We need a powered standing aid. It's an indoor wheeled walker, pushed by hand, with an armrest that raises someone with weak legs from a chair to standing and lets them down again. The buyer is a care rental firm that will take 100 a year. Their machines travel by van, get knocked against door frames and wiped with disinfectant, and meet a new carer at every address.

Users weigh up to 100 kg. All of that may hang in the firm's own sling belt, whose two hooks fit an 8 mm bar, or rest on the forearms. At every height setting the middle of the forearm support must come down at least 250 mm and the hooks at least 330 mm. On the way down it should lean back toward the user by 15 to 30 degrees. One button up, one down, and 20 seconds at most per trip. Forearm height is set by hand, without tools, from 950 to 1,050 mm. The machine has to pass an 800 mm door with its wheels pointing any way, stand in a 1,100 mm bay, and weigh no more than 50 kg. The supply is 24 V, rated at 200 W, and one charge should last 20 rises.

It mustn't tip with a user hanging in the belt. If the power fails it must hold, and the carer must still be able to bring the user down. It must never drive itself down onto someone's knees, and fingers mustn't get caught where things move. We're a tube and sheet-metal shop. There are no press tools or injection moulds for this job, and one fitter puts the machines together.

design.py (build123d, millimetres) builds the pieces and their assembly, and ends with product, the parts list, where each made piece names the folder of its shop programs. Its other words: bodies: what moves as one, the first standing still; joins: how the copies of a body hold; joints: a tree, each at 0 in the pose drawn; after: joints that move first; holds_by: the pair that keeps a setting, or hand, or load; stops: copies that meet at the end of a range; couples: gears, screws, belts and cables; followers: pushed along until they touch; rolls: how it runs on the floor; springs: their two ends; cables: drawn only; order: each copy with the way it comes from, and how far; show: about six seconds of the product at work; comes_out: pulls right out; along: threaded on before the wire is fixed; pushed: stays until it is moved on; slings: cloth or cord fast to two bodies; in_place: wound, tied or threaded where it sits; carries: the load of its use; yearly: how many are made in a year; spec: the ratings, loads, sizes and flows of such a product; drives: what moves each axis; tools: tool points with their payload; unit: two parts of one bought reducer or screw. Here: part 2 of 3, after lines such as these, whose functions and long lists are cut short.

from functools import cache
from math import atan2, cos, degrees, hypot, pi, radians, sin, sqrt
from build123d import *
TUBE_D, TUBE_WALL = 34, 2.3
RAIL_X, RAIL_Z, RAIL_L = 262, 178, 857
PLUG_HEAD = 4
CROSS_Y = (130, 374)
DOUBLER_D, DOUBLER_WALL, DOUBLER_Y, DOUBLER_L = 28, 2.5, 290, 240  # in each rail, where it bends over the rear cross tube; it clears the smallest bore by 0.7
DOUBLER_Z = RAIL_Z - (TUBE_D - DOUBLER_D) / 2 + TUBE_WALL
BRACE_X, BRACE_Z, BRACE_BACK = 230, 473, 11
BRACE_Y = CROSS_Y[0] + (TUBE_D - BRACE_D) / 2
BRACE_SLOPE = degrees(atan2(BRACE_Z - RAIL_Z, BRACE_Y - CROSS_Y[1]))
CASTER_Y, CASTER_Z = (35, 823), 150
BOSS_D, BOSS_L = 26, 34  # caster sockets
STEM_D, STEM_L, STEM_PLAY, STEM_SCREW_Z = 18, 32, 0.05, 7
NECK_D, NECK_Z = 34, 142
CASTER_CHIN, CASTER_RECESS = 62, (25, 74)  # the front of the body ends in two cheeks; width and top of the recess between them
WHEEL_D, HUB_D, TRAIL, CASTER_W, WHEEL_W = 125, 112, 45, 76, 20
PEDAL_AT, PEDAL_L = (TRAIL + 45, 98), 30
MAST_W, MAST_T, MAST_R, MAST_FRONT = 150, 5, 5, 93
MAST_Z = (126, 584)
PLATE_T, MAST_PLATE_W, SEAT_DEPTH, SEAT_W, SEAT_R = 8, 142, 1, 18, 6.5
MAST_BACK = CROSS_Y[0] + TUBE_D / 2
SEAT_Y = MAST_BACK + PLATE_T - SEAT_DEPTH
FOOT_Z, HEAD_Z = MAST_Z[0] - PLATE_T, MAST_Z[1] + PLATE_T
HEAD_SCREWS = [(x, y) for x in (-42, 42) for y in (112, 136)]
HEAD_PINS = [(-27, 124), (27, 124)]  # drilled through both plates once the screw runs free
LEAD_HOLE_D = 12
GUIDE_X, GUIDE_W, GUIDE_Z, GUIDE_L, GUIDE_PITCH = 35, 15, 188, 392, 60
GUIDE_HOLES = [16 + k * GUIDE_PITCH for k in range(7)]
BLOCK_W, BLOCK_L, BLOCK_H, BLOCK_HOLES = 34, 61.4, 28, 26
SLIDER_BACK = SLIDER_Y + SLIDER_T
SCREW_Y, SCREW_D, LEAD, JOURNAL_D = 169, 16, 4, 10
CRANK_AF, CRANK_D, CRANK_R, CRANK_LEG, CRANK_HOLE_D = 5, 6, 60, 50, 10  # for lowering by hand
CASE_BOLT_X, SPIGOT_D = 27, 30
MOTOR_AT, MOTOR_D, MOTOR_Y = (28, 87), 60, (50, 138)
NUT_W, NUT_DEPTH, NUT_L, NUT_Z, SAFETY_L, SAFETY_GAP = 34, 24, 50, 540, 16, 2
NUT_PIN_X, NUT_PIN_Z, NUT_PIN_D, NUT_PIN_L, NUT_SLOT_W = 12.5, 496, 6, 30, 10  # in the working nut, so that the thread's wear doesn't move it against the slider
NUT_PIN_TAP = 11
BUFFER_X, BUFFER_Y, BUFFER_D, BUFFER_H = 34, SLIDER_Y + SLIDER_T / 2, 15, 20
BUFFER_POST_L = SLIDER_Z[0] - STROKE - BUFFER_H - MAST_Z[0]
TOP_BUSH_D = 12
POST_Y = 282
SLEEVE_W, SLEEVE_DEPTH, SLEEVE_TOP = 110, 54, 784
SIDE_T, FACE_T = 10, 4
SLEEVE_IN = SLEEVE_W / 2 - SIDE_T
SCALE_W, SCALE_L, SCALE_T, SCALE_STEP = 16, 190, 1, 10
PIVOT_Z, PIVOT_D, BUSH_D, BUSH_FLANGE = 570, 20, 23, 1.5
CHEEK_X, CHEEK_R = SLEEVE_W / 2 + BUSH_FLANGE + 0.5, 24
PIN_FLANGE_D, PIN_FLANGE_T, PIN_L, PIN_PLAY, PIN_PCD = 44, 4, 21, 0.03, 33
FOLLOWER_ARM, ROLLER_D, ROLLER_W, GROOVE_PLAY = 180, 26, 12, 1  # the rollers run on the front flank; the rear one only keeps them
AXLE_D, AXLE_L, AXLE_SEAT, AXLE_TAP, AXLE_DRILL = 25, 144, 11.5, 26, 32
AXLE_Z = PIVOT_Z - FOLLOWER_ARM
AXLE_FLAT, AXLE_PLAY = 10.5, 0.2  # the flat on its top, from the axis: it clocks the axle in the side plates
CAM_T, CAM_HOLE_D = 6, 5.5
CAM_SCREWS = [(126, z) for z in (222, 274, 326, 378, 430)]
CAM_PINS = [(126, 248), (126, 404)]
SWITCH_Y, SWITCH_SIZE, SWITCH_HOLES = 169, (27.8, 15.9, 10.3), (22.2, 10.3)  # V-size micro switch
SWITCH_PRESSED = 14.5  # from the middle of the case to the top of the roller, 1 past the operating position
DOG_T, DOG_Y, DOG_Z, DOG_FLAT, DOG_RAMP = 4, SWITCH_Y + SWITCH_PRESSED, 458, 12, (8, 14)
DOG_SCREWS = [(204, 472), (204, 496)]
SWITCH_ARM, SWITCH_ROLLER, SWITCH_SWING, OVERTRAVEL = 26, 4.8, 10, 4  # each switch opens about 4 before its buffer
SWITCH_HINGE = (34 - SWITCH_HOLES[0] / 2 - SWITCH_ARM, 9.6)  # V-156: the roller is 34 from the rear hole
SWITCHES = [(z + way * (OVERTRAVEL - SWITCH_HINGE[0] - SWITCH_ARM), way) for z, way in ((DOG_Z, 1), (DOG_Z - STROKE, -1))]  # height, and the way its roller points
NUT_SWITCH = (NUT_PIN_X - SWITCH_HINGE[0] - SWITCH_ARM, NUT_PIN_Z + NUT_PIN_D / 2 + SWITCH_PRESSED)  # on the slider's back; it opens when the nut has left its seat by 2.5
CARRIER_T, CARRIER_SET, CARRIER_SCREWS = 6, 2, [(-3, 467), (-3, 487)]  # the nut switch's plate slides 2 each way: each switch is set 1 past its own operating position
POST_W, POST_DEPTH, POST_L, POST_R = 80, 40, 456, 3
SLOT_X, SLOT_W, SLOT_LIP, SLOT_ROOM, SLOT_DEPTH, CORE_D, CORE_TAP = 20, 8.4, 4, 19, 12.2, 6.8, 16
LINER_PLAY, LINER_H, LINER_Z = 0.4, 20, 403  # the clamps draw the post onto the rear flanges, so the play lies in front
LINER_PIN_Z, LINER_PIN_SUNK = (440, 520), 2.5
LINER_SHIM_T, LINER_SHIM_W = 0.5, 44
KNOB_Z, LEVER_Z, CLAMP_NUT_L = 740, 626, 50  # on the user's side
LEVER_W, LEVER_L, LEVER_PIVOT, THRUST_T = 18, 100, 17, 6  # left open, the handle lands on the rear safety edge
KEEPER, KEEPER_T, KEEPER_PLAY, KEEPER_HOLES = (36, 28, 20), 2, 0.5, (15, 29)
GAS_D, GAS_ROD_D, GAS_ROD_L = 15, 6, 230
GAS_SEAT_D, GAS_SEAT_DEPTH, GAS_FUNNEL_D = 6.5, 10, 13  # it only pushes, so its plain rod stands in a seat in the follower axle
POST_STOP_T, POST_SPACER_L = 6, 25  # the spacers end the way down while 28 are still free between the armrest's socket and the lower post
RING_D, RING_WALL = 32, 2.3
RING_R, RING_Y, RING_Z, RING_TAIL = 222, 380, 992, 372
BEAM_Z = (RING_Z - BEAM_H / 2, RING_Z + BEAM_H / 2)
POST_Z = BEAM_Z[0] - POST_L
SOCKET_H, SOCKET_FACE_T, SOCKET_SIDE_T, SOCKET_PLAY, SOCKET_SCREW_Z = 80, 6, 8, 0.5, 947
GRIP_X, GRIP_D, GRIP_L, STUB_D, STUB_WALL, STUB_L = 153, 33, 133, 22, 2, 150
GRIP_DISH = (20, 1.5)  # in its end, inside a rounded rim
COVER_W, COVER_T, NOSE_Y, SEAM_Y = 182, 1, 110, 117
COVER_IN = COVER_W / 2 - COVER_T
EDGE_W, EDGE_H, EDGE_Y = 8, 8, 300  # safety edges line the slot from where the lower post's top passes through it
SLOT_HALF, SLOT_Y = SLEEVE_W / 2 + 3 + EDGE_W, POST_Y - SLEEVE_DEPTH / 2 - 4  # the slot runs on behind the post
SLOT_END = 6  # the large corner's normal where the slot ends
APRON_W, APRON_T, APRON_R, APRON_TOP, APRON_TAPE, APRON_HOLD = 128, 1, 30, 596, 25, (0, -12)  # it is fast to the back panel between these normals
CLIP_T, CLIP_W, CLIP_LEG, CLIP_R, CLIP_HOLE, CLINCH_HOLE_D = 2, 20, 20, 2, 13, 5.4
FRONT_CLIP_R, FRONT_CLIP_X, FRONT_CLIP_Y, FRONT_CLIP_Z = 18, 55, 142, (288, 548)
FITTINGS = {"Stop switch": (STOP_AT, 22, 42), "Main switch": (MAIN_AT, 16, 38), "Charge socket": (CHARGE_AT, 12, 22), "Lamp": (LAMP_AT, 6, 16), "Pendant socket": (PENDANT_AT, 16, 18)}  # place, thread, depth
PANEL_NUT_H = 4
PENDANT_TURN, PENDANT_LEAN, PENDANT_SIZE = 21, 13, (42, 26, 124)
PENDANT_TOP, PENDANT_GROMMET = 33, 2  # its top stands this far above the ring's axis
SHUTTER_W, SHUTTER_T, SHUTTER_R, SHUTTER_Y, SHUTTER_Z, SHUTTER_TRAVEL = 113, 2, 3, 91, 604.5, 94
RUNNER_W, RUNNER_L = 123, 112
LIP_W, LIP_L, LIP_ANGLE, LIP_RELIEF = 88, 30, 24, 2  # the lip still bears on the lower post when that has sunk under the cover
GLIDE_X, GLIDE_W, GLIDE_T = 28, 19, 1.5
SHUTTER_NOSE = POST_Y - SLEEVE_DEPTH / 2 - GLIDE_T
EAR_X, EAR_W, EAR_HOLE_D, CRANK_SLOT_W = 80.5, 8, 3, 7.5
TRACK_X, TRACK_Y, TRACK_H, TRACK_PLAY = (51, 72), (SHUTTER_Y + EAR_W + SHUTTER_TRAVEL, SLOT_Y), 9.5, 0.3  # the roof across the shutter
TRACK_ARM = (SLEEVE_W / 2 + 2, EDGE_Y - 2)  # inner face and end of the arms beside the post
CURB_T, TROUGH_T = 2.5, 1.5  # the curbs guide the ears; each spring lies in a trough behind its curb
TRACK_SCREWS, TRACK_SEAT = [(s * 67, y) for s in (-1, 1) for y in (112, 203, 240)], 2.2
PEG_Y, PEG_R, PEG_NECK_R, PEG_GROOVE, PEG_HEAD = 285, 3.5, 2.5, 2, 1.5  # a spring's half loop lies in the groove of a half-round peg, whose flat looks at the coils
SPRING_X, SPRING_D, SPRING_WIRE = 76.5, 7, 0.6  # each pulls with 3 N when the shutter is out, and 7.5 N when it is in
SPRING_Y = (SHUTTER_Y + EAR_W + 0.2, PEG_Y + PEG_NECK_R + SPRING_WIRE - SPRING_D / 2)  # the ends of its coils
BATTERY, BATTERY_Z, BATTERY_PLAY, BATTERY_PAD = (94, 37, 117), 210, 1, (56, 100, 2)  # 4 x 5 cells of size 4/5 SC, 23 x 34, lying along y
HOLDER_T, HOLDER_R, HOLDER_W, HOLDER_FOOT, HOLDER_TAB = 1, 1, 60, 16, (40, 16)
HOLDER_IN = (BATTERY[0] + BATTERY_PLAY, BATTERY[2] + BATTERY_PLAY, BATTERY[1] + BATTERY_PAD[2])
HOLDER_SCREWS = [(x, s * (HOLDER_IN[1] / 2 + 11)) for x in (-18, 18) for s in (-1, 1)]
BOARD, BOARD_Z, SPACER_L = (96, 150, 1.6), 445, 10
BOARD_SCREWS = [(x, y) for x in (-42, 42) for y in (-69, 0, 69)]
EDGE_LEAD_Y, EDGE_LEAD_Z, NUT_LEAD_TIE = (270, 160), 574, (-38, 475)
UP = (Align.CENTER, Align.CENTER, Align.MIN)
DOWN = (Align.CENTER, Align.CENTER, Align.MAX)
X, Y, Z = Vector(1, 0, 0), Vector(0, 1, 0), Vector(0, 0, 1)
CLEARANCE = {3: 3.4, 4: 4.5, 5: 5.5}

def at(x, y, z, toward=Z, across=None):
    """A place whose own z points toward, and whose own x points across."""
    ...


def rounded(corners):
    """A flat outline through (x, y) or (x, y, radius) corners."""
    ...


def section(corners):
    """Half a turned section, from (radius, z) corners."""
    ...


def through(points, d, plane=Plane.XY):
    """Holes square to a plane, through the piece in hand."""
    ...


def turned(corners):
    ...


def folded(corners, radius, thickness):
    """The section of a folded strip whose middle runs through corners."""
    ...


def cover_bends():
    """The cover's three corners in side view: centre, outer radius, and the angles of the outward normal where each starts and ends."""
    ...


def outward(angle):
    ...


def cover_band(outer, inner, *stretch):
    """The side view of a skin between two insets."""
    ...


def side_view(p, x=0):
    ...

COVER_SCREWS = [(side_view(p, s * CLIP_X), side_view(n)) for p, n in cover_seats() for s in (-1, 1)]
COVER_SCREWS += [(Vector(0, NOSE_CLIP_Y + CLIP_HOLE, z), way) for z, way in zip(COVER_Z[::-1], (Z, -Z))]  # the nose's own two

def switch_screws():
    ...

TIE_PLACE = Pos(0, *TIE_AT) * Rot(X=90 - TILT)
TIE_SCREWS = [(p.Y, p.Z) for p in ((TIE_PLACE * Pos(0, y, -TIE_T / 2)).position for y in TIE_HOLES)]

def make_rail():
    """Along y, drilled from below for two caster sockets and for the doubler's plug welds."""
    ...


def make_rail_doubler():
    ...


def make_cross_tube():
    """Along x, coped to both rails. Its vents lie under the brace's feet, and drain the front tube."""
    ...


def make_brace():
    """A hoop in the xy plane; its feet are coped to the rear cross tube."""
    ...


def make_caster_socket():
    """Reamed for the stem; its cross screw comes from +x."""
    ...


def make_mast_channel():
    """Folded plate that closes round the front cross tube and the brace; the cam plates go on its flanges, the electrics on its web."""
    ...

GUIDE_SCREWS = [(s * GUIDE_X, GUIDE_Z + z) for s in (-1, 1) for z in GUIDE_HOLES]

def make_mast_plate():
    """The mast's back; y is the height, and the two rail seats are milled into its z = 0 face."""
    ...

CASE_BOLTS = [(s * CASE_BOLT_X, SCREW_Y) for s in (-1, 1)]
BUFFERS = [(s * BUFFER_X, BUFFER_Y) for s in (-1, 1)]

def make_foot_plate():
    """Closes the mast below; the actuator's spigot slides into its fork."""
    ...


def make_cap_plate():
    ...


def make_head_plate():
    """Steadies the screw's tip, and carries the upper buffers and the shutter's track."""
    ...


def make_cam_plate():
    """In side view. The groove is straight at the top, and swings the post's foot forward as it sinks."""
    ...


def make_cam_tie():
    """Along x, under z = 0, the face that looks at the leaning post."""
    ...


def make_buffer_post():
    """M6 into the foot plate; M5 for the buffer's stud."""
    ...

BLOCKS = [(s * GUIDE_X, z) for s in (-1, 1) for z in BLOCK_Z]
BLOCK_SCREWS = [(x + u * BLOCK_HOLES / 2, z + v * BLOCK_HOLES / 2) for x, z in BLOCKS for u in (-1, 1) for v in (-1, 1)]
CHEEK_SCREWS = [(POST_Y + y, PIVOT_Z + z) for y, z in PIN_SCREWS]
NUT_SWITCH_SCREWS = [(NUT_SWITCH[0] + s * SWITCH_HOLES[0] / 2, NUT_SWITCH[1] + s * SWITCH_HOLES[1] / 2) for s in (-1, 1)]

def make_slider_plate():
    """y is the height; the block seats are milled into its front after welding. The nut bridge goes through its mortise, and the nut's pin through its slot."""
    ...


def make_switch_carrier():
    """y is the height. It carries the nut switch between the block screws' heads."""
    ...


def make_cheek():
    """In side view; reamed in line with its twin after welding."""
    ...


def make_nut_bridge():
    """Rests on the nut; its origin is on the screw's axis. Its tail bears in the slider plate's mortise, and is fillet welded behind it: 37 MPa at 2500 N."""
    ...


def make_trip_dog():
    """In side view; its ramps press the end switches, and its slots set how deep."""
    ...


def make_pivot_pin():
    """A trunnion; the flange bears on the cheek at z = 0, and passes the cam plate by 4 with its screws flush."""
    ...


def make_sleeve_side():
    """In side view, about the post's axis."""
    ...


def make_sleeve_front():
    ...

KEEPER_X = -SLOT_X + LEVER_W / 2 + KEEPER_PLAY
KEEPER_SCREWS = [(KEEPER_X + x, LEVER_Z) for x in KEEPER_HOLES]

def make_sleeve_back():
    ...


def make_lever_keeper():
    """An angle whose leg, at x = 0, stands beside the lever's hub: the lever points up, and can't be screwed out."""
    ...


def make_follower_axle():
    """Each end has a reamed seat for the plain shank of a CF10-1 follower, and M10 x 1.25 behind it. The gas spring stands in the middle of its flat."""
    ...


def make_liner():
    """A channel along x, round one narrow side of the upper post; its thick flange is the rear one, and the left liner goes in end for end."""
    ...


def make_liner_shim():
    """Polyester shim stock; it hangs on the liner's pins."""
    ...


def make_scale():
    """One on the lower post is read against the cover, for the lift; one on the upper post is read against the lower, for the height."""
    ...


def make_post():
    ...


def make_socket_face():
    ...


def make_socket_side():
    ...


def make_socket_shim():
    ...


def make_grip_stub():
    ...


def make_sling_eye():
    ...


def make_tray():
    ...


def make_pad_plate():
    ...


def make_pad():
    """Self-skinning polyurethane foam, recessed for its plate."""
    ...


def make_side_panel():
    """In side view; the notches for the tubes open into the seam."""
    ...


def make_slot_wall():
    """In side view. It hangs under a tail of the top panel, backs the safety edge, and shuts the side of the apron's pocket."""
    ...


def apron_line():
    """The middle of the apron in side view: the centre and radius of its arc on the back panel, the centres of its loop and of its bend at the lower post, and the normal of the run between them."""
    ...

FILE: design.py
def make_apron():
    """Coated cloth that hangs between the slot's walls, from the lower post to the back panel, and keeps a hand in the slot from the cams."""
    centre, r, loop, start, run = apron_line()
    arc = lambda middle, radius, a, b: ThreePointArc(*[middle + outward(t) * radius for t in (a, (a + b) / 2, b)])
    with BuildPart() as apron:
        with BuildSketch(Plane.YZ):
            with BuildLine():
                Line((start.X - APRON_R, APRON_TOP), start - X * APRON_R)
                arc(start, APRON_R, 180, run)
                Line(start + outward(run) * APRON_R, loop + outward(run) * APRON_R)
                arc(loop, APRON_R, run, 360 + APRON_HOLD[1])
                arc(centre, r, *APRON_HOLD[::-1])
            trace(line_width=APRON_T)
        extrude(amount=APRON_W / 2, both=True)
    return apron.part


LIP_CENTRE = Vector(SHUTTER_NOSE - SHUTTER_R - SHUTTER_T, SHUTTER_Z - SHUTTER_R)


def lip_section(radius, thickness, first):
    """A layer of the shutter's lip in side view, from a normal's angle on its bend to its lower end."""
    arc = [LIP_CENTRE + outward(a) * (radius + thickness / 2) for a in (first, (first - LIP_ANGLE) / 2, -LIP_ANGLE)]
    with BuildSketch() as layer:
        with BuildLine():
            ThreePointArc(*arc)
            Line(arc[2], arc[2] + outward(-90 - LIP_ANGLE) * LIP_L)
        trace(line_width=thickness)
    return Plane.YZ * layer.sketch


def shutter_plan():
    """Without its lip: two ears for the springs, two runners, and a slot through which the crank reaches the screw at any height."""
    root, heel = LIP_CENTRE.X - LIP_RELIEF, SHUTTER_Y + RUNNER_L
    half = [(EAR_X, SHUTTER_Y, 2), (EAR_X, SHUTTER_Y + EAR_W, 2), (RUNNER_W / 2, SHUTTER_Y + EAR_W), (RUNNER_W / 2, heel, 2), (SHUTTER_W / 2, heel, 2), (SHUTTER_W / 2, SHUTTER_NOSE, 2),
            (LIP_W / 2 + LIP_RELIEF, SHUTTER_NOSE), (LIP_W / 2 + LIP_RELIEF, root), (LIP_W / 2, root), (LIP_W / 2, LIP_CENTRE.X)]
    with BuildSketch() as plan:
        add(rounded(half + [(-c[0], *c[1:]) for c in half[::-1]]))
        SlotCenterPoint((0, SHUTTER_Y), (0, SCREW_Y + 1), CRANK_SLOT_W, mode=Mode.SUBTRACT)
        with Locations(*[(s * SPRING_X, SHUTTER_Y + EAR_W / 2) for s in (-1, 1)]):
            Circle(EAR_HOLE_D / 2, mode=Mode.SUBTRACT)
    return plan.sketch


def make_shutter():
    with BuildPart() as shutter:
        extrude(Pos(Z=SHUTTER_Z) * shutter_plan(), SHUTTER_T, dir=Z)
        extrude(lip_section(SHUTTER_R, SHUTTER_T, 90), LIP_W / 2, both=True)
    return shutter.part


def make_shutter_track():
    """Two slideways on the head plate, joined over the shutter: open and curbed in front, where the ears run, and grooved behind, with a peg for each spring."""
    (inner, outer), (start, end), (arm, tip), z = TRACK_X, TRACK_Y, TRACK_ARM, SHUTTER_Z - HEAD_Z - PLATE_T + SHUTTER_T / 2
    curb, floor = EAR_X + TRACK_PLAY, z - SHUTTER_T / 2 - TRACK_PLAY
    half = [(inner, start), (inner, SHUTTER_Y), (curb + CURB_T, SHUTTER_Y), (curb + CURB_T, start), (outer, start), (outer, tip, 2), (arm, tip, 2), (arm, end, 2)]
    ahead = (Align.CENTER, Align.MAX, Align.MIN)
    near, far = SPRING_X - PEG_GROOVE / 2, SPRING_X + PEG_GROOVE / 2
    peg = [(outer, 0), (outer, PEG_R), (near, PEG_R), (near, PEG_NECK_R), (far, PEG_NECK_R), (far, PEG_R), (far + PEG_HEAD, PEG_R), (far + PEG_HEAD, 0)]
    with BuildPart() as track:
        extrude(rounded(half + [(-c[0], *c[1:]) for c in half[::-1]]), TRACK_H)
        with Locations((0, end, z)):
            Box(2 * inner, 2 * (end - start), z, align=DOWN, mode=Mode.SUBTRACT)
            Box(RUNNER_W + 2 * TRACK_PLAY, 2 * (end - start), SHUTTER_T + 2 * TRACK_PLAY, mode=Mode.SUBTRACT)
        with Locations((0, start, floor)):
            Box(2 * curb, start, TRACK_H, align=ahead, mode=Mode.SUBTRACT)
        with Locations(*[(s * (outer + curb) / 2, start, TROUGH_T) for s in (-1, 1)]):
            Box(curb - outer, start, TRACK_H, align=ahead, mode=Mode.SUBTRACT)
        for s in (-1, 1):
            revolve(Plane.XZ.offset(-PEG_Y) * rounded([(s * x, z - r) for x, r in peg]), Axis((0, PEG_Y, z), X), 180)
        with Locations(*[(x, y, TRACK_H) for x, y in TRACK_SCREWS]):
            CounterBoreHole(CLEARANCE[3] / 2, 3.2, TRACK_H - TRACK_SEAT)
    return track.part


def make_cover_clip():
    """One leg is welded to a panel at x = 0; the other, at y = 0, takes an M4 clinch nut."""
    t = CLIP_T / 2
    with BuildPart() as clip:
        extrude(folded([(t, CLIP_LEG), (t, t), (CLIP_LEG, t)], CLIP_R, CLIP_T), CLIP_W / 2, both=True)
        through([(CLIP_HOLE, 0)], CLINCH_HOLE_D, Plane.XZ)
    return clip.part


FRONT_CLIP = (COVER_IN - FRONT_CLIP_X + 7, FRONT_CLIP_Y - MAST_FRONT + CLIP_T)


def make_front_clip():
    """Holds a side panel to the mast's front, and backs the seam."""
    t = CLIP_T / 2
    with BuildPart() as clip:
        extrude(folded([(t, FRONT_CLIP[1]), (t, t), (FRONT_CLIP[0], t)], FRONT_CLIP_R, CLIP_T), CLIP_W / 2, both=True)
        through([(COVER_IN - FRONT_CLIP_X, 0)], 4.5, Plane.XZ)
    return clip.part


# ---------------------------------------------------------------- electrics

def make_battery_holder():
    """A hat section with two side tabs; its feet lie on z = 0."""
    w, h, depth = HOLDER_IN
    t = HOLDER_T / 2
    x, y, top = w / 2 + t, h / 2 + t, depth + t
    hat = folded([(-y - t - HOLDER_FOOT, t), (-y, t), (-y, top), (y, top), (y, t), (y + t + HOLDER_FOOT, t)], HOLDER_R, HOLDER_T)
    tabs = folded([(-x, top + t - HOLDER_TAB[1]), (-x, top), (x, top), (x, top + t - HOLDER_TAB[1])], HOLDER_R, HOLDER_T)
    with BuildPart() as holder:
        extrude(Plane.YZ * hat, HOLDER_W / 2, both=True)
        extrude(Plane.XZ * tabs, HOLDER_TAB[0] / 2, both=True)
        through(HOLDER_SCREWS, 4.5)
    return holder.part


def make_control_board():
    with BuildPart() as board:
        with BuildSketch():
            RectangleRounded(BOARD[0], BOARD[1], 3)
        extrude(amount=BOARD[2])
        through(BOARD_SCREWS, 3.2)
    return board.part


# ---------------------------------------------------------------- bought: fasteners

HEADS = {"ISO4762": {3: (5.5, 3), 4: (7, 4), 8: (13, 8)}, "ISO7380": {3: (5.7, 1.65), 4: (7.6, 2.2), 5: (9.5, 2.75), 6: (10.5, 3.3), 8: (14, 4.4)}}


@cache
def make_screw(standard, d, length):
    head, high = HEADS[standard][d]
    top = {"ISO4762": [(head / 2, 0), (head / 2, 0.9 * high), (0.45 * head, high)],
           "ISO7380": [(head / 2, 0), (head / 2, 0.15 * high), (0.45 * head, 0.4 * high), (0.2 * head, high)]}[standard]
    with BuildPart() as screw:
        revolve(section([(0, -length), (0.4 * d, -length), (d / 2, 0.1 * d - length), (d / 2, 0), *top, (0, high)]), Axis.Z)
        with BuildSketch(Plane.XY.offset(high)):
            RegularPolygon((0.375 if standard == "ISO4762" else 0.27) * d, 6, major_radius=False)
        extrude(amount=-0.55 * high, mode=Mode.SUBTRACT)
    return screw.part


@cache
def make_countersunk_screw(d, length):
    """ISO 10642; z = 0 is the top of its head."""
    with BuildPart() as screw:
        revolve(section([(0, -length), (0.4 * d, -length), (d / 2, 0.1 * d - length), (d / 2, -0.62 * d), (1.12 * d, 0), (0, 0)]), Axis.Z)
        with BuildSketch():
            RegularPolygon(0.3 * d, 6, major_radius=False)
        extrude(amount=-0.44 * d, mode=Mode.SUBTRACT)
    return screw.part


def make_hood_bolt():
    """ISO 4017 M4 x 6: a spanner reaches it under the nose, with the machine on its wheels."""
    with BuildPart() as bolt:
        revolve(section([(0, -6), (1.6, -6), (2, -5.6), (2, 0), (0, 0)]), Axis.Z)
        with BuildSketch():
            RegularPolygon(3.5, 6, major_radius=False)
        extrude(amount=2.8)
    return bolt.part


def make_nut_pin():
    """ISO 7379 shoulder screw."""
    r = NUT_PIN_D / 2
    return turned([(0, -9.5), (2.5, -9.5), (2.5, 0), (r, 0), (r, NUT_PIN_L), (5, NUT_PIN_L), (5, NUT_PIN_L + 4.5), (0, NUT_PIN_L + 4.5)])


def make_spring_pin():
    """As driven into a 6 mm hole; free, it is 6.5 across."""
    with BuildPart() as pin:
        revolve(section([(1.8, 0), (2.6, 0), (3.02, 1.2), (3.02, 10.8), (2.6, 12), (1.8, 12)]), Axis.Z)
        Box(4, 0.6, 30, align=(Align.MIN, Align.CENTER, Align.CENTER), mode=Mode.SUBTRACT)
    return pin.part


def make_clinch_nut():
    return turned([(2, -0.9), (2.7, -0.9), (2.7, 0), (3.95, 0), (3.95, 2), (2, 2)])


def make_slot_nut(length):
    """M8 nut for an 8 mm T-slot, along y; z = 0 bears under the lips, and its rib stands between them."""
    with BuildPart() as nut:
        extrude(Plane.XZ * rounded([(3.8, 2.5), (3.8, 0), (9, 0), (9, -2.4), (4.4, -7.4), (-4.4, -7.4), (-9, -2.4), (-9, 0), (-3.8, 0), (-3.8, 2.5)]), length / 2, both=True)
        through([(0, 0)], 8)
    return nut.part


def make_spacer():
    with BuildPart() as spacer:
        with BuildSketch():
            RegularPolygon(2.75, 6, major_radius=False)
        extrude(amount=SPACER_L)
        Cylinder(1.5, 5, align=DOWN)
        with Locations((0, 0, SPACER_L)):
            Cylinder(1.5, 6.5, align=DOWN, mode=Mode.SUBTRACT)
    return spacer.part


def make_post_spacer():
    """Between the post's stop plate and the head of each screw, which lands on the follower axle."""
    return turned([(4.2, 0), (7, 0), (7, POST_SPACER_L), (4.2, POST_SPACER_L)])


def make_tube_plug(d, wall):
    r = d / 2 - wall
    ribs = [corner for z in (-2, -5, -8) for corner in ((r - 0.8, z), (r + 0.4, z), (r + 0.4, z - 1), (r - 0.8, z - 2))]
    return turned([(0, PLUG_HEAD), (d / 2, PLUG_HEAD, 2.5), (d / 2, 0), (r - 0.8, 0), *ribs, (r - 1.2, -12), (r - 3, -12), (r - 3, 1), (0, 1)])


def make_lead_bush(wall):
    """A rubber grommet; its flange lies on z = 0."""
    r = LEAD_HOLE_D / 2
    return turned([(r - 1.2, 1.5), (r + 1.3, 1.5), (r + 1.3, 0), (r + 0.2, 0), (r + 0.2, -wall), (r + 0.6, -wall), (r - 0.5, -wall - 1.5), (r - 1.2, -wall - 1.5)])


def make_front_edge():
    """Along one side of the slot; its whole back sticks on the slot's wall."""
    with BuildPart() as edge:
        extrude(cover_band(0, EDGE_H, 90, SLOT_END, EDGE_Y), EDGE_W / 2, both=True)
    return edge.part


def make_rear_edge():
    """Across the slot's end, on its sill."""
    with BuildPart() as edge:
        Box(2 * (SLOT_HALF - EDGE_W) - 1, EDGE_H, EDGE_W, align=(Align.CENTER, Align.MAX, Align.MIN))
        fillet(edge.edges().filter_by(Axis.X).group_by(Axis.Z)[-1], 2)
    return edge.part


def make_shutter_glide():
    with BuildPart() as glide:
        extrude(lip_section(SHUTTER_R + SHUTTER_T, GLIDE_T, 45), GLIDE_W / 2, both=True)
    return glide.part


def make_shutter_spring():
    """Along z, with a half loop at each end of its coils."""
    length, r = SPRING_Y[1] - SPRING_Y[0], (SPRING_D - SPRING_WIRE) / 2
    with BuildPart() as spring:
        Cylinder(SPRING_D / 2, length, align=UP)
        through([(0, 0)], SPRING_D - 2 * SPRING_WIRE)
        for z, way in ((0, -Z), (length, Z)):
            with BuildSketch(Plane((0, r, z), z_dir=way)):
                Circle(0.45 * SPRING_WIRE)
            revolve(axis=Axis((0, 0, z), X * way.Z), revolution_arc=180)
    return spring.part


def make_crank():
    """In the xy plane; its hexagon points to -y."""
    with BuildPart() as crank:
        with BuildLine():
            FilletPolyline((0, 10 - CRANK_LEG), (0, 0), (CRANK_R, 0), (CRANK_R, CRANK_LEG), radius=10)
        with BuildSketch(Plane.XZ.offset(CRANK_LEG - 10)):
            Circle(CRANK_D / 2)
        sweep()
        with BuildSketch(Plane.XZ.offset(CRANK_LEG - 10)):
            RegularPolygon(CRANK_AF / 2 - 0.02, 6, major_radius=False)
        extrude(amount=10)
    return crank.part


def make_crank_clip():
    """A self-adhesive base with two jaws round a rod that runs along y."""
    with BuildPart() as clip:
        Box(16, 16, 1.5, align=UP)
        Box(CRANK_D + 2.4, 8, CRANK_D + 1, align=UP)
        through([(0, CRANK_D / 2 + 2)], CRANK_D, Plane.XZ)
    return clip.part


def make_hole_plug():
    r = CRANK_HOLE_D / 2
    return turned([(0, 0.6), (r + 1, 0.6), (r + 1.5, 0), (r, 0), (r, -COVER_T), (r + 0.3, -COVER_T - 0.3), (r - 0.5, -3), (r - 1.5, -3), (r - 1.5, -0.5), (0, -0.5)])


def make_lead_tie():
    """A self-adhesive base with an eye round a lead that runs along y."""
    with BuildPart() as tie:
        Box(12, 12, 1.5, align=UP)
        Box(7, 4, 7, align=UP)
        through([(0, 4)], 3.5, Plane.XZ)
    return tie.part


def make_lead_clip():
    """A screwed nylon saddle round a lead that runs along y."""
    with BuildPart() as clip:
        Box(12, 8, 11, align=UP)
        with Locations((0, 10)):
            Box(12, 14, 2, align=UP)
        through([(0, 6.5)], 7, Plane.XZ)
        through([(0, 12)], 4.5)
    return clip.part


# ---------------------------------------------------------------- bought: casters, with the stem's axis at the origin and the wheels trailing toward +y

AXLE_AT = (TRAIL, WHEEL_D / 2)
CASTER_MID = CASTER_W / 2 - WHEEL_W


def make_caster_stem():
    r, top = (STEM_D - STEM_PLAY) / 2, CASTER_Z + STEM_L
    with BuildPart() as stem:
        revolve(section([(0, 105), (10, 105), (10, NECK_Z), (NECK_D / 2, NECK_Z), (NECK_D / 2, CASTER_Z, 2), (r, CASTER_Z), (r, top - 1), (r - 1, top), (0, top)]), Axis.Z)
        through([(0, CASTER_Z + STEM_SCREW_Z)], 5, Plane.YZ)
    return stem.part


def make_caster_body(pedals=False):
    with BuildPart() as body:
        with BuildSketch(Plane.YZ):
            with Locations(AXLE_AT):
                Circle(WHEEL_D / 2 + 4)
            add(rounded([(-40, 72), (0, 72), (22, 36), (80, 36), (100, 60), (100, 95), (130, 130), (130, -20), (-40, -20)]), mode=Mode.SUBTRACT)
        extrude(amount=CASTER_MID - 0.5, both=True)
        for z, width, depth, r in ((CASTER_CHIN, 2 * CASTER_MID + 1, 41, 6), (110, 48, 48, 17), (136, 53, 52, 23), (NECK_Z - 0.1, 44, 44, 20)):
            with BuildSketch(Plane.XY.offset(z)):
                RectangleRounded(width, depth, r)
        loft(ruled=True)
        with Locations((0, 0, CASTER_RECESS[1])):
            Box(CASTER_RECESS[0], 30, 30, align=(Align.CENTER, Align.MAX, Align.MAX), mode=Mode.SUBTRACT)
        with Locations(*[at(s * (CASTER_MID - 0.5), *AXLE_AT, X * s) for s in (-1, 1)]):
            Cylinder(WHEEL_D / 2 + 2, 30, align=UP, mode=Mode.SUBTRACT)
        with Locations((0, 0, 104.9)):
            Cylinder(10 if pedals else 10.05, 40, align=UP, mode=Mode.SUBTRACT)  # the rear ones are fast on their stems
        through([AXLE_AT], 12.1, Plane.YZ)
        if pedals:
            with Locations((0, PEDAL_AT[0] + 11, PEDAL_AT[1] - 4)):
                Box(2 * CASTER_MID - 7, 40, 30, mode=Mode.SUBTRACT)
            with Locations(at(0, *PEDAL_AT, X)):
                Cylinder(2.5, 2 * CASTER_MID - 2)
    return body.part


def make_caster_wheels():
    """Both wheels on their axle, along z."""
    r, face = HUB_D / 2, CASTER_W / 2
    half = [(6, CASTER_MID), (r, CASTER_MID), (r, face - 2), (r - 6, face), (24, face), (21, face - 1.5), (9, face - 1.5), (7, face - 0.5), (0, face - 0.5)]
    return turned(half[::-1] + [(x, -z) for x, z in half])


def make_tyre():
    return turned([(HUB_D / 2, 0), (WHEEL_D / 2, 0, 3), (WHEEL_D / 2, WHEEL_W - 2, 4), (HUB_D / 2, WHEEL_W - 2)])


def pedal(sides, width, drop):
    """Treads about a pin along x."""
    with BuildPart() as treads:
        for x in sides:
            with BuildSketch(Plane.YZ.offset(x)):
                Circle(6)
                add(rounded([(0, 5), (0, -5), (18, -2 - drop), (PEDAL_L, -drop, 2), (PEDAL_L, 6 - drop, 2), (16, 5 - drop / 2)]))
                Circle(2.55, mode=Mode.SUBTRACT)
            extrude(amount=width / 2, both=True)
    return treads.part


def make_park_pedal():
    with BuildPart() as park:
        add(pedal([0], 16, -4))
    return park.part


# ---------------------------------------------------------------- bought: lift

def guide_section(play=0):
    half = [(GUIDE_W / 2 + play, -play), (GUIDE_W / 2 + play, 6 + play), (GUIDE_W / 2 - 2 + play, 8 + play), (GUIDE_W / 2 - 2 + play, 9.5 - play), (GUIDE_W / 2 + play, 11.5 - play), (GUIDE_W / 2 + play, GUIDE_W + play)]
    return Plane.XZ * rounded(half + [(-x, z) for x, z in half[::-1]])


def make_guide_rail():
    with BuildPart() as rail:
        extrude(guide_section(), GUIDE_L, dir=Y)
        with Locations(*[(0, y, GUIDE_W) for y in GUIDE_HOLES]):
            CounterBoreHole(2.25, 3.75, 5.3)
    return rail.part


def make_guide_block():
    with BuildPart() as block:
        with Locations((0, 0, BLOCK_H)):
            Box(BLOCK_W, 40, BLOCK_H - 4.3, align=DOWN)
        with Locations((0, 0, BLOCK_H - 0.6)):
            Box(BLOCK_W - 1, BLOCK_L, BLOCK_H - 4.9, align=DOWN)
        extrude(guide_section(0.03), BLOCK_L, both=True, mode=Mode.SUBTRACT)
        with Locations((0, 0, BLOCK_H)), GridLocations(BLOCK_HOLES, BLOCK_HOLES, 2, 2):
            Hole(2, 5)
    return block.part


def make_gear_case():
    """Worm gear, thrust bearing, brake spring and geared potentiometer; z = 0 lies under the foot plate, about the screw's axis."""
    x, z = MOTOR_AT[0], MOTOR_AT[1] - FOOT_Z
    with BuildPart() as case:
        revolve(section([(0, -56), (20, -56), (22, -50), (32, -50, 5), (32, 0), (SPIGOT_D / 2, 0), (SPIGOT_D / 2, PLATE_T - 1), (SPIGOT_D / 2 - 1, PLATE_T), (0, PLATE_T)]), Axis.Z)
        with BuildSketch():
            SlotCenterToCenter(2 * CASE_BOLT_X, 22)
        extrude(amount=-18)
        with Locations(at(x, MOTOR_Y[1] - SCREW_Y, z, Y)):
            Cylinder(14, 56, align=UP)
            Cylinder(MOTOR_D / 2, 40, align=DOWN, mode=Mode.SUBTRACT)
            Cylinder(MOTOR_D / 2, 7, align=UP)
        with Locations((-CASE_BOLT_X, 0), (CASE_BOLT_X, 0)):
            Cylinder(4, 15, align=DOWN, mode=Mode.SUBTRACT)
        with Locations((0, 0, -30.05)):
            Cylinder(SCREW_D / 2 + 0.03, 40, align=UP, mode=Mode.SUBTRACT)
    return case.part


def make_motor():
    r, length = MOTOR_D / 2, MOTOR_Y[1] - MOTOR_Y[0]
    return turned([(0, 0), (r, 0), (r, length, 6), (11, length), (10, length + 5), (0, length + 5)])


def make_lead_screw():
    """Its tip has a hexagon socket for the crank."""
    top, r = HEAD_Z - FOOT_Z, JOURNAL_D / 2 - 0.02
    with BuildPart() as screw:
        revolve(section([(0, -30), (SCREW_D / 2, -30), (SCREW_D / 2, top - 3), (r, top - 2), (r, top + PLATE_T - 0.5), (r - 0.5, top + PLATE_T), (0, top + PLATE_T)]), Axis.Z)
        with BuildSketch(Plane.XY.offset(top + PLATE_T)):
            RegularPolygon(CRANK_AF / 2 + 0.03, 6, major_radius=False)
        extrude(amount=-7, mode=Mode.SUBTRACT)
    return screw.part


def make_lift_nut():
    """It only pushes: it floats under the bridge, and its flat back on the slider plate keeps it from turning."""
    with BuildPart() as nut:
        Box(NUT_W, NUT_DEPTH, NUT_L, align=DOWN)
        chamfer(nut.edges().filter_by(Axis.Z), 1)
        through([(0, 0)], SCREW_D + 0.2)
        with Locations(at(NUT_PIN_X, NUT_DEPTH / 2, NUT_PIN_Z - NUT_Z, Y)):
            Hole(2.5, NUT_PIN_TAP)
    return nut.part


def make_safety_nut():
    """Runs unloaded just under the working nut, which drives it by two pegs."""
    with BuildPart() as nut:
        with Locations((0, 0, -SAFETY_GAP)):
            Box(NUT_W, NUT_DEPTH, SAFETY_L, align=DOWN)
        with Locations((-NUT_PIN_X, 0), (NUT_PIN_X, 0)):
            Cylinder(2.5, SAFETY_GAP, align=DOWN)
        through([(0, 0)], SCREW_D + 0.4)
    return nut.part


def make_top_bush():
    return turned([(JOURNAL_D / 2, 0), (TOP_BUSH_D / 2 + 0.02, 0), (TOP_BUSH_D / 2 + 0.02, PLATE_T), (JOURNAL_D / 2, PLATE_T)])


def make_pivot_bush():
    r = PIVOT_D / 2 + 0.02
    return turned([(r, BUSH_FLANGE), (15, BUSH_FLANGE), (15, 0), (BUSH_D / 2 + 0.02, 0), (BUSH_D / 2 + 0.02, 0.5 - SIDE_T), (BUSH_D / 2 - 0.4, -SIDE_T), (r, -SIDE_T)])


def make_buffer():
    return turned([(0, -7), (2.5, -7), (2.5, 0), (BUFFER_D / 2, 0), (BUFFER_D / 2, BUFFER_H, 1.5), (0, BUFFER_H)])


def make_follower_stud():
    with BuildPart() as stud:
        revolve(section([(0, -23), (4.3, -23), (5, -22.3), (5, 0), (10.5, 0), (10.5, 0.55), (8, 0.55), (8, ROLLER_W + 0.65), (10.5, ROLLER_W + 0.65), (10.5, ROLLER_W + 1.2), (0, ROLLER_W + 1.2)]), Axis.Z)
        with BuildSketch(Plane.XY.offset(ROLLER_W + 1.2)):
            RegularPolygon(2.5, 6, major_radius=False)
        extrude(amount=-5, mode=Mode.SUBTRACT)
    return stud.part


def make_follower_roller():
    return turned([(8.02, 0.6), (ROLLER_D / 2, 0.6, 0.5), (ROLLER_D / 2, ROLLER_W + 0.6, 0.5), (8.02, ROLLER_W + 0.6)])


def make_end_switch():
    """Its roller points to +x, and is pressed from +y."""
    with BuildPart() as switch:
        with BuildSketch():
            RectangleRounded(*SWITCH_SIZE[:2], 2.5)
        extrude(amount=SWITCH_SIZE[2] / 2, both=True)
        with Locations(*[(-SWITCH_SIZE[0] / 2, y) for y in (-1, 4.5)]):
            Box(8, 0.5, 4.8, align=(Align.MAX, Align.CENTER, Align.CENTER))
        with Locations((2, -SWITCH_SIZE[1] / 2)):
            Box(0.5, 3, 4.8, align=(Align.CENTER, Align.MAX, Align.CENTER))  # common terminal
            with Locations((0, -3)):
                Box(10, 0.5, 4.8, align=(Align.MAX, Align.MIN, Align.CENTER))
        with Locations(SWITCH_HINGE):
            Box(3.6, 4, 8)
            Box(4, 3.3, 4.4, mode=Mode.SUBTRACT)
            Box(4, 4, 4.4, align=(Align.CENTER, Align.MIN, Align.CENTER), mode=Mode.SUBTRACT)
            Cylinder(0.6, 8)
        with Locations((SWITCH_HINGE[0] + 12, SWITCH_HINGE[1] - 0.3)):
            Box(2.8, 2, 4, align=(Align.CENTER, Align.MAX, Align.CENTER))  # plunger
        through([(-s * SWITCH_HOLES[0] / 2, s * SWITCH_HOLES[1] / 2) for s in (-1, 1)], 3.1)
    return switch.part


def make_switch_lever():
    """The hinged lever with its roller, along x from its pin; the plunger's spring swings it out."""
    with BuildPart() as lever:
        with BuildSketch():
            Rectangle(SWITCH_ARM, 0.5, align=(Align.MIN, Align.CENTER))
            Circle(1.2)
            Circle(0.65, mode=Mode.SUBTRACT)
            with Locations((SWITCH_ARM, SWITCH_PRESSED - SWITCH_HINGE[1] - SWITCH_ROLLER / 2)):
                Circle(SWITCH_ROLLER / 2)
                Rectangle(2, 2.6, align=(Align.CENTER, Align.MAX))
        extrude(amount=2.1, both=True)
    return lever.part


def make_gas_tube():
    """It lies in the post's core, between the stop plate and the beam."""
    r, bore = GAS_D / 2, GAS_ROD_D / 2 + 0.03
    return turned([(bore, 0), (r, 0, 1), (r, POST_L, 2), (0, POST_L), (0, GAS_ROD_L), (bore, GAS_ROD_L)])


def make_gas_rod():
    r = GAS_ROD_D / 2
    return turned([(0, 0), (r - 1, 0), (r, 1), (r, GAS_ROD_L), (0, GAS_ROD_L)])


# ---------------------------------------------------------------- bought: handles and panel

STUD_L = (SLEEVE_DEPTH - POST_DEPTH) / 2 + SLOT_LIP + 7
KNOB_D = 60


def make_knob():
    """A fluted knob with a slipping clutch and an M8 stud."""
    with BuildPart() as knob:
        revolve(section([(0, -STUD_L), (3.4, -STUD_L), (4, 0.6 - STUD_L), (4, 0), (10, 0), (12, 10), (KNOB_D / 2, 13, 2), (KNOB_D / 2, 26, 4), (0, 28)]), Axis.Z)
        with PolarLocations(KNOB_D / 2 + 4, 6):
            Cylinder(8, 40, align=UP, mode=Mode.SUBTRACT)
    return knob.part


def make_lever_stud():
    """M8 stud and cross pin of the cam lever."""
    with BuildPart() as stud:
        revolve(section([(0, -STUD_L), (3.4, -STUD_L), (4, 0.6 - STUD_L), (4, THRUST_T), (3.5, THRUST_T), (3.5, LEVER_PIVOT), (0, LEVER_PIVOT)]), Axis.Z)
        with Locations(at(0, 0, LEVER_PIVOT, Y)):
            Cylinder(5, LEVER_W)
    return stud.part


def make_thrust_plate():
    """Turned by its notches, it grows on a fine thread of its own: this sets the lever's grip, and the lever stays where it points."""
    with BuildPart() as plate:
        Cylinder(LEVER_W / 2, THRUST_T, align=UP)
        through([(0, 0)], 8.1)
        with PolarLocations(LEVER_W / 2, 6):
            Cylinder(1.2, THRUST_T / 2, align=UP, mode=Mode.SUBTRACT)
    return plate.part


def make_lever():
    """In side view about its pin, locked: the cam's high side is toward -x, and the handle along +y."""
    with BuildPart() as lever:
        with BuildSketch():
            with Locations((-0.7, 0)):
                Circle(LEVER_PIVOT - THRUST_T - 0.7)
            add(rounded([(-4, 6), (9, 3), (3, 45, 60), (4, LEVER_L, 2), (-2, LEVER_L, 2), (-5, 45, 60)]))
            Circle(5.05, mode=Mode.SUBTRACT)
        extrude(amount=LEVER_W / 2, both=True)
        with Locations((3.6, 3.6)):
            Box(17, 17, 7.4, align=(Align.MAX, Align.MAX, Align.CENTER), mode=Mode.SUBTRACT)
    return lever.part

def make_grip():
    r, bore, dish, floor = GRIP_D / 2, STUB_D / 2 - 0.3, GRIP_DISH[0] / 2, GRIP_L - GRIP_DISH[1]
    return turned([(bore + 3.5, 0), (r, 0), (r, GRIP_L, 5), (dish, GRIP_L), (dish - 1, floor), (0, floor), (0, GRIP_L - 5), (bore, GRIP_L - 5), (bore, 3.5)])


def fitting(name, above):
    """A threaded barrel under a panel whose face is z = 0, with the (radius, z) corners of its head."""
    _, d, depth = FITTINGS[name]
    return turned([(0, -depth), (d / 2 - 1, -depth), (d / 2 - 1, -10), (d / 2, -10), (d / 2, 0), *above])


@cache
def make_panel_nut(d):
    with BuildPart() as nut:
        with BuildSketch():
            RegularPolygon(d / 2 + 2, 6, major_radius=False)
            Circle(d / 2, mode=Mode.SUBTRACT)
        extrude(amount=-PANEL_NUT_H)
    return nut.part


def make_stop_switch():
    return fitting("Stop switch", [(14, 0), (14, 12, 1.5), (8.05, 12), (8.05, 1), (0, 1)])


def make_stop_button():
    return turned([(0, 5), (8, 5), (8, 16), (14.5, 16), (14.5, 31, 3), (0, 32)])


def make_main_switch():
    return fitting("Main switch", [(13, 0), (13, 3), (10.5, 4), (10.5, 20, 2), (0, 20)])


def make_charge_socket():
    return fitting("Charge socket", [(10, 0), (10, 3.5, 1.5), (0, 3.5)])


def make_lamp():
    return fitting("Lamp", [(4, 0), (4, 1.5), (2, 3), (0, 3)])


def make_pendant_socket():
    return fitting("Pendant socket", [(9.5, 0), (9.5, 3), (6, 3), (6, -1), (0, -1)])


def make_pendant_plug():
    """An elbow plug; the cord leaves along +x."""
    with BuildPart() as plug:
        revolve(section([(0, -1), (6, -1), (6, 3), (8.5, 3), (8.5, 13), (7, 14), (7, 26, 4), (0, 26)]), Axis.Z)
        with Locations(at(0, 0, 19, X)):
            Cone(6.5, 4.5, 24, align=UP)
    return plug.part


PENDANT_FACE = -(RING_D / 2 + 3 + PENDANT_SIZE[1])
PENDANT_KEYS, PENDANT_LAMP = (-8, -32), (20, 22, 8)  # heights of the keys; height and size of the battery lamp's window


def make_pendant():
    """About the ring's tube, which runs along x; its hook lies over the tube."""
    w, thick, length = PENDANT_SIZE
    outline = rounded([(w / 2, PENDANT_TOP, 12), (w / 2 - 3, PENDANT_TOP - length, 8), (3 - w / 2, PENDANT_TOP - length, 8), (-w / 2, PENDANT_TOP, 12)])
    with BuildPart() as pendant:
        with BuildSketch(Plane.XZ.offset(-PENDANT_FACE)):
            add(outline)
        extrude(amount=-thick)
        fillet(pendant.edges().filter_by(Axis.Y, reverse=True), 4)
        with BuildSketch(Plane.XZ.offset(-PENDANT_FACE - thick / 2)):  # the seam of its two shells
            add(outline)
            offset(outline, -0.5, mode=Mode.SUBTRACT)
        extrude(amount=0.3, both=True, mode=Mode.SUBTRACT)
        with BuildSketch(Plane.XZ.offset(-PENDANT_FACE)):
            with Locations((0, PENDANT_LAMP[0])):
                SlotOverall(*PENDANT_LAMP[1:])
        extrude(amount=-1.5, mode=Mode.SUBTRACT)
        with Locations((0, PENDANT_FACE + thick / 2, PENDANT_TOP - length)):
            Cone(3.5, 5, PENDANT_GROMMET, align=DOWN)
        with BuildSketch(Plane.YZ):
            Circle(RING_D / 2 + 3.5)
            Circle(RING_D / 2, mode=Mode.SUBTRACT)
            Polygon((0, 0), (-30, -14), (0, -40), (30, -14), align=None, mode=Mode.SUBTRACT)
        extrude(amount=7, both=True)
        with Locations(Location((0, RING_R * cos(radians(PENDANT_LEAN)), -RING_R * sin(radians(PENDANT_LEAN))), (-PENDANT_LEAN, 0, 0))):
            Torus(RING_R, RING_D / 2, mode=Mode.SUBTRACT)
    return pendant.part


def make_pendant_key():
    with BuildPart() as key:
        extrude(rounded([(-8, -6, 1.5), (8, -6, 1.5), (0, 10, 1.5)]), 1.2)
    return key.part


def make_battery():
    with BuildPart() as battery:
        with BuildSketch():
            RectangleRounded(BATTERY[0], BATTERY[1], 8)
        extrude(amount=BATTERY[2] / 2, both=True)
        chamfer(battery.edges().filter_by(Axis.Z, reverse=True), 1.5)
    return battery.part


def make_battery_pad():
    """As squeezed; free, it is 3 thick."""
    with BuildPart() as pad:
        Box(*BATTERY_PAD, align=UP)
    return pad.part


# ---------------------------------------------------------------- places

SIDES = (-1, 1)
CASTERS = [(s * RAIL_X, y) for y in CASTER_Y for s in SIDES]
SLEEVE_BACK = POST_Y + SLEEVE_DEPTH / 2
IN_SLEEVE = [at(s * SLEEVE_IN, POST_Y, z, -X * s, Z * s) for s, z in zip(SIDES, (SLEEVE_TOP, LINER_Z))]
SOCKET_Z, SOCKET_FRONT = BEAM_Z[0] - SOCKET_H, POST_Y - POST_DEPTH / 2
SWITCH_X = (MAST_W - SWITCH_SIZE[2]) / 2
ON_SWITCHES = [*[at(SWITCH_X, SWITCH_Y, z, -X * way, Z * way) for z, way in SWITCHES], at(NUT_SWITCH[0], SLIDER_BACK + CARRIER_T + SWITCH_SIZE[2] / 2, NUT_SWITCH[1], Y)]
BOARD_Y = MAST_FRONT - SPACER_L
ON_RING = Pos(0, RING_Y, RING_Z) * Rot(Z=PENDANT_TURN) * Pos(0, -RING_R) * Rot(X=PENDANT_LEAN)
INBOARD = [-X * (x / RAIL_X) for x, _ in CASTERS]
SPRING_Z = SHUTTER_Z + SHUTTER_T / 2
TIES = [*[at(-COVER_IN, y, EDGE_LEAD_Z, X, Z) for y in EDGE_LEAD_Y], at(NUT_LEAD_TIE[0], SLIDER_BACK, NUT_LEAD_TIE[1], Y)]


def flat_side(x, thickness, side):
    """The place of a plate drawn in side view, with its inner face at x on that side."""
    return at(side * x - (thickness if side < 0 else 0), 0, 0, X)


def on_corner(angle, inset, x=0):
    """A place under the cover's large corner, by its normal's angle: y points out, and z up along the skin."""
    centre, r, _, _ = cover_bends()[1]
    return at(*side_view(centre + outward(angle) * (r - inset), x), side_view(outward(angle + 90)))


ON_BACK = Pos((COVER_SCREWS[2][0] + COVER_SCREWS[5][0]) / 2) * at(-CRANK_R / 2, 0, 0, COVER_SCREWS[2][1])  # the crank's place


def clip_place(screw, normal):
    inward = -X * (1 if screw.X > 0 else -1) if screw.X else Y
    return at(*(screw - normal * COVER_T - inward * CLIP_HOLE), inward.cross(-normal), inward)


if __name__ == "__main__":
    rail, cross_tube, caster_socket, plug = make_rail(), make_cross_tube(), make_caster_socket(), make_tube_plug(TUBE_D, TUBE_WALL)
    stem, front_body, rear_body, wheels, tyre = make_caster_stem(), make_caster_body(), make_caster_body(True), make_caster_wheels(), make_tyre()
    park_pedal = make_park_pedal()
    cam_plate, spring_pin, buffer_post, buffer = make_cam_plate(), make_spring_pin(), make_buffer_post(), make_buffer()
    guide_rail, guide_block, cheek, pivot_pin, pivot_bush = make_guide_rail(), make_guide_block(), make_cheek(), make_pivot_pin(), make_pivot_bush()
    sleeve_side, liner, strip, stud, roller = make_sleeve_side(), make_liner(), make_scale(), make_follower_stud(), make_follower_roller()
    clamp_nut, socket_nut, socket_face, socket_side = make_slot_nut(CLAMP_NUT_L), make_slot_nut(20), make_socket_face(), make_socket_side()
    stub, grip, eye, tray, pad_plate, pad = make_grip_stub(), make_grip(), make_sling_eye(), make_tray(), make_pad_plate(), make_pad()
    side_panel, cover_clip, front_clip = make_side_panel(), make_cover_clip(), make_front_clip()
    end_switch, switch_lever, key = make_end_switch(), make_switch_lever(), make_pendant_key()
    spacer, post_spacer, back_bush, lead_clip = make_spacer(), make_post_spacer(), make_lead_bush(PLATE_T), make_lead_clip()
    doubler, shim, liner_shim, clinch_nut, tie = make_rail_doubler(), make_socket_shim(), make_liner_shim(), make_clinch_nut(), make_lead_tie()
    wall, edge, glide, spring, crank_clip = make_slot_wall(), make_front_edge(), make_shutter_glide(), make_shutter_spring(), make_crank_clip()
    assembly = Compound(children=[
        *[at(s * RAIL_X, PLUG_HEAD, RAIL_Z) * rail for s in SIDES],  # Rail
        *[at(s * RAIL_X, DOUBLER_Y, DOUBLER_Z, Y) * doubler for s in SIDES],  # Rail doubler
        at(0, CROSS_Y[0], RAIL_Z, -Z) * cross_tube,  # Cross tube-1
        at(0, CROSS_Y[1], RAIL_Z) * cross_tube,  # Cross tube-2
        Location((0, BRACE_Y, BRACE_Z), (BRACE_SLOPE, 0, 0)) * make_brace(),  # Brace-1
        *[at(x, y, CASTER_Z, Z, way) * caster_socket for (x, y), way in zip(CASTERS, INBOARD)],  # Caster socket
        at(0, 0, 0) * make_mast_channel(),  # Mast channel-1
        at(0, MAST_BACK + PLATE_T, 0, -Y) * make_mast_plate(),  # Mast plate-1
        at(0, 0, FOOT_Z) * make_foot_plate(),  # Foot plate-1
        at(0, 0, MAST_Z[1]) * make_cap_plate(),  # Cap plate-1
        *[at(s * RAIL_X, y, RAIL_Z, way) * plug for y, way in ((PLUG_HEAD, -Y), (PLUG_HEAD + RAIL_L, Y)) for s in SIDES],  # Tube plug
        *[at(x, y, 0) * stem for x, y in CASTERS],  # Caster stem
        *[at(x + way.X * BOSS_D / 2, y, CASTER_Z + STEM_SCREW_Z, way) * make_countersunk_screw(5, 16) for (x, y), way in zip(CASTERS, INBOARD)],  # Stem screw
        *[at(x, y, 0) * front_body for x, y in CASTERS[:2]],  # Front caster body
        *[at(x, y, 0) * rear_body for x, y in CASTERS[2:]],  # Rear caster body
        *[at(x, y + TRAIL, WHEEL_D / 2, X) * wheels for x, y in CASTERS],  # Caster wheels
        *[at(x + s * CASTER_MID, y + TRAIL, WHEEL_D / 2, X * s) * tyre for x, y in CASTERS for s in SIDES],  # Tyre
        *[at(x, y + PEDAL_AT[0], PEDAL_AT[1]) * park_pedal for x, y in CASTERS[2:]],  # Park pedal
        at(0, SCREW_Y, FOOT_Z) * make_gear_case(),  # Gear case-1
        at(MOTOR_AT[0], MOTOR_Y[1], MOTOR_AT[1], -Y) * make_motor(),  # Motor-1
        at(0, SCREW_Y, FOOT_Z) * make_lead_screw(),  # Lead screw-1
        at(0, SCREW_Y, NUT_Z) * make_lift_nut(),  # Lift nut-1
        at(0, SCREW_Y, NUT_Z - NUT_L) * make_safety_nut(),  # Safety nut-1
        at(NUT_PIN_X, SCREW_Y + NUT_DEPTH / 2, NUT_PIN_Z, Y) * make_nut_pin(),  # Nut pin-1
        *[at(x, y, MAST_Z[0]) * make_screw("ISO4762", 8, 20) for x, y in CASE_BOLTS],  # Case bolt
        *[at(x, y, MAST_Z[0]) * buffer_post for x, y in BUFFERS],  # Buffer post
        *[at(x, y, z, way) * buffer for z, way in ((MAST_Z[0] + BUFFER_POST_L, Z), (HEAD_Z, -Z)) for x, y in BUFFERS],  # Buffer
        *[at(s * GUIDE_X, SEAT_Y, GUIDE_Z, Y, -X) * guide_rail for s in SIDES],  # Guide rail
        *[at(x, SEAT_Y + GUIDE_W - 5.3, z, Y) * make_screw("ISO4762", 4, 16) for x, z in GUIDE_SCREWS],  # Rail screw
        *[at(x, SEAT_Y, z, Y, -X) * guide_block for x, z in BLOCKS],  # Guide block
        at(0, 0, HEAD_Z) * make_head_plate(),  # Head plate-1
        at(0, SCREW_Y, HEAD_Z) * make_top_bush(),  # Top bush-1
        *[at(x, y, HEAD_Z + PLATE_T) * make_screw("ISO7380", 6, 16) for x, y in HEAD_SCREWS],  # Head screw
        *[at(x, y, HEAD_Z - 6) * spring_pin for x, y in HEAD_PINS],  # Head pin
        at(0, 0, HEAD_Z + PLATE_T) * make_shutter_track(),  # Shutter track-1
        *[at(x, y, HEAD_Z + PLATE_T + TRACK_SEAT) * make_screw("ISO7380", 3, 8) for x, y in TRACK_SCREWS],  # Track screw
        at(0, 0, 0) * make_shutter(),  # Shutter-1
        *[at(s * GLIDE_X, 0, 0) * glide for s in SIDES],  # Shutter glide
        *[at(s * SPRING_X, SPRING_Y[0], SPRING_Z, Y) * spring for s in SIDES],  # Shutter spring
        at(0, SLIDER_BACK, 0, -Y) * make_slider_plate(),  # Slider plate-1
        *[flat_side(CHEEK_X, SIDE_T, s) * cheek for s in SIDES],  # Cheek
        at(0, SCREW_Y, NUT_Z) * make_nut_bridge(),  # Nut bridge-1
        *[at(x, SLIDER_BACK, z, Y) * make_screw("ISO4762", 4, 16) for x, z in BLOCK_SCREWS],  # Block screw
        flat_side(CHEEK_X + SIDE_T, DOG_T, 1) * make_trip_dog(),  # Trip dog-1
        *[at(CHEEK_X + SIDE_T + DOG_T, y, z, X) * make_screw("ISO7380", 4, 12) for y, z in DOG_SCREWS],  # Dog screw
        *[at(s * (CHEEK_X + SIDE_T), POST_Y, PIVOT_Z, X * s) * pivot_pin for s in SIDES],  # Pivot pin
        *[at(s * (CHEEK_X + SIDE_T + PIN_FLANGE_T), y, z, X * s) * make_countersunk_screw(4, 12) for s in SIDES for y, z in CHEEK_SCREWS],  # Pin screw
        *[flat_side(MAST_W / 2, CAM_T, s) * cam_plate for s in SIDES],  # Cam plate
        *[at(s * (MAST_W / 2 + CAM_T), y, z, -X * s) * spring_pin for s in SIDES for y, z in CAM_PINS],  # Cam pin
        *[at(s * (MAST_W / 2 + CAM_T), y, z, X * s) * make_screw("ISO7380", 5, 12) for s in SIDES for y, z in CAM_SCREWS],  # Cam screw
        TIE_PLACE * make_cam_tie(),  # Cam tie-1
        *[at(s * (MAST_W / 2 + CAM_T), y, z, X * s) * make_screw("ISO7380", 5, 16) for s in SIDES for y, z in TIE_SCREWS],  # Tie screw
        at(0, SLIDER_BACK + CARRIER_T, 0, -Y) * make_switch_carrier(),  # Switch carrier-1
        *[at(x, SLIDER_BACK + CARRIER_T, z, Y) * make_screw("ISO7380", 5, 12) for x, z in CARRIER_SCREWS],  # Carrier screw
        *[place * end_switch for place in ON_SWITCHES],  # End switch
        *[place * Location(SWITCH_HINGE, swing) * switch_lever for place, swing in zip(ON_SWITCHES, (0, SWITCH_SWING, 0))],  # Switch lever
        *[at(MAST_W / 2 - SWITCH_SIZE[2], y, z, -X) * make_screw("ISO4762", 3, 16) for y, z in switch_screws()],  # Switch screw
        *[at(x, SLIDER_BACK + CARRIER_T + SWITCH_SIZE[2], z, Y) * make_screw("ISO4762", 3, 16) for x, z in NUT_SWITCH_SCREWS],  # Switch screw
        *[Pos(0, POST_Y) * flat_side(SLEEVE_IN, SIDE_T, s) * sleeve_side for s in SIDES],  # Sleeve side
        at(0, SLEEVE_BACK - SLEEVE_DEPTH + FACE_T, 0, -Y) * make_sleeve_front(),  # Sleeve front-1
        at(0, SLEEVE_BACK, 0, -Y) * make_sleeve_back(),  # Sleeve back-1
        at(0, POST_Y, AXLE_Z, X) * make_follower_axle(),  # Follower axle-1
        *[at(s * SLEEVE_W / 2, POST_Y, PIVOT_Z, X * s) * pivot_bush for s in SIDES],  # Pivot bush
        *[at(s * AXLE_L / 2, POST_Y, AXLE_Z, X * s) * stud for s in SIDES],  # Follower stud
        *[at(s * AXLE_L / 2, POST_Y, AXLE_Z, X * s) * roller for s in SIDES],  # Follower roller
        *[place * liner_shim for place in IN_SLEEVE],  # Liner shim
        *[place * Pos(Z=LINER_SHIM_T) * liner for place in IN_SLEEVE],  # Liner
        *[at(s * (SLEEVE_W / 2 - LINER_PIN_SUNK), POST_Y, z, -X * s) * spring_pin for s in SIDES for z in LINER_PIN_Z],  # Liner pin
        at(0, SLEEVE_BACK - SLEEVE_DEPTH, SLEEVE_TOP - 3 - SCALE_L, -Y) * strip,  # Scale-1
        at(0, POST_Y + POST_DEPTH / 2, SOCKET_Z - 1 - SCALE_L, Y, -X) * strip,  # Scale-2
        *[at(x, POST_Y + POST_DEPTH / 2 - SLOT_LIP, z, Y) * clamp_nut for x, z in ((SLOT_X, KNOB_Z), (-SLOT_X, LEVER_Z))],  # Clamp nut
        at(SLOT_X, SLEEVE_BACK, KNOB_Z, Y) * make_knob(),  # Knob-1
        at(-SLOT_X, SLEEVE_BACK, LEVER_Z, Y, Z) * make_lever_stud(),  # Lever stud-1
        at(-SLOT_X, SLEEVE_BACK + LEVER_PIVOT, LEVER_Z, X) * make_lever(),  # Lever-1
        at(-SLOT_X, SLEEVE_BACK, LEVER_Z, Y) * make_thrust_plate(),  # Thrust plate-1
        at(KEEPER_X, SLEEVE_BACK, LEVER_Z) * make_lever_keeper(),  # Lever keeper-1
        *[at(x, SLEEVE_BACK + KEEPER_T, z, Y) * make_screw("ISO7380", 4, 6) for x, z in KEEPER_SCREWS],  # Keeper screw
        at(0, POST_Y, AXLE_Z + AXLE_FLAT - GAS_SEAT_DEPTH) * make_gas_rod(),  # Gas rod-1
        at(0, POST_Y, POST_Z) * make_gas_tube(),  # Gas tube-1
        at(0, POST_Y, POST_Z) * make_post(),  # Post-1
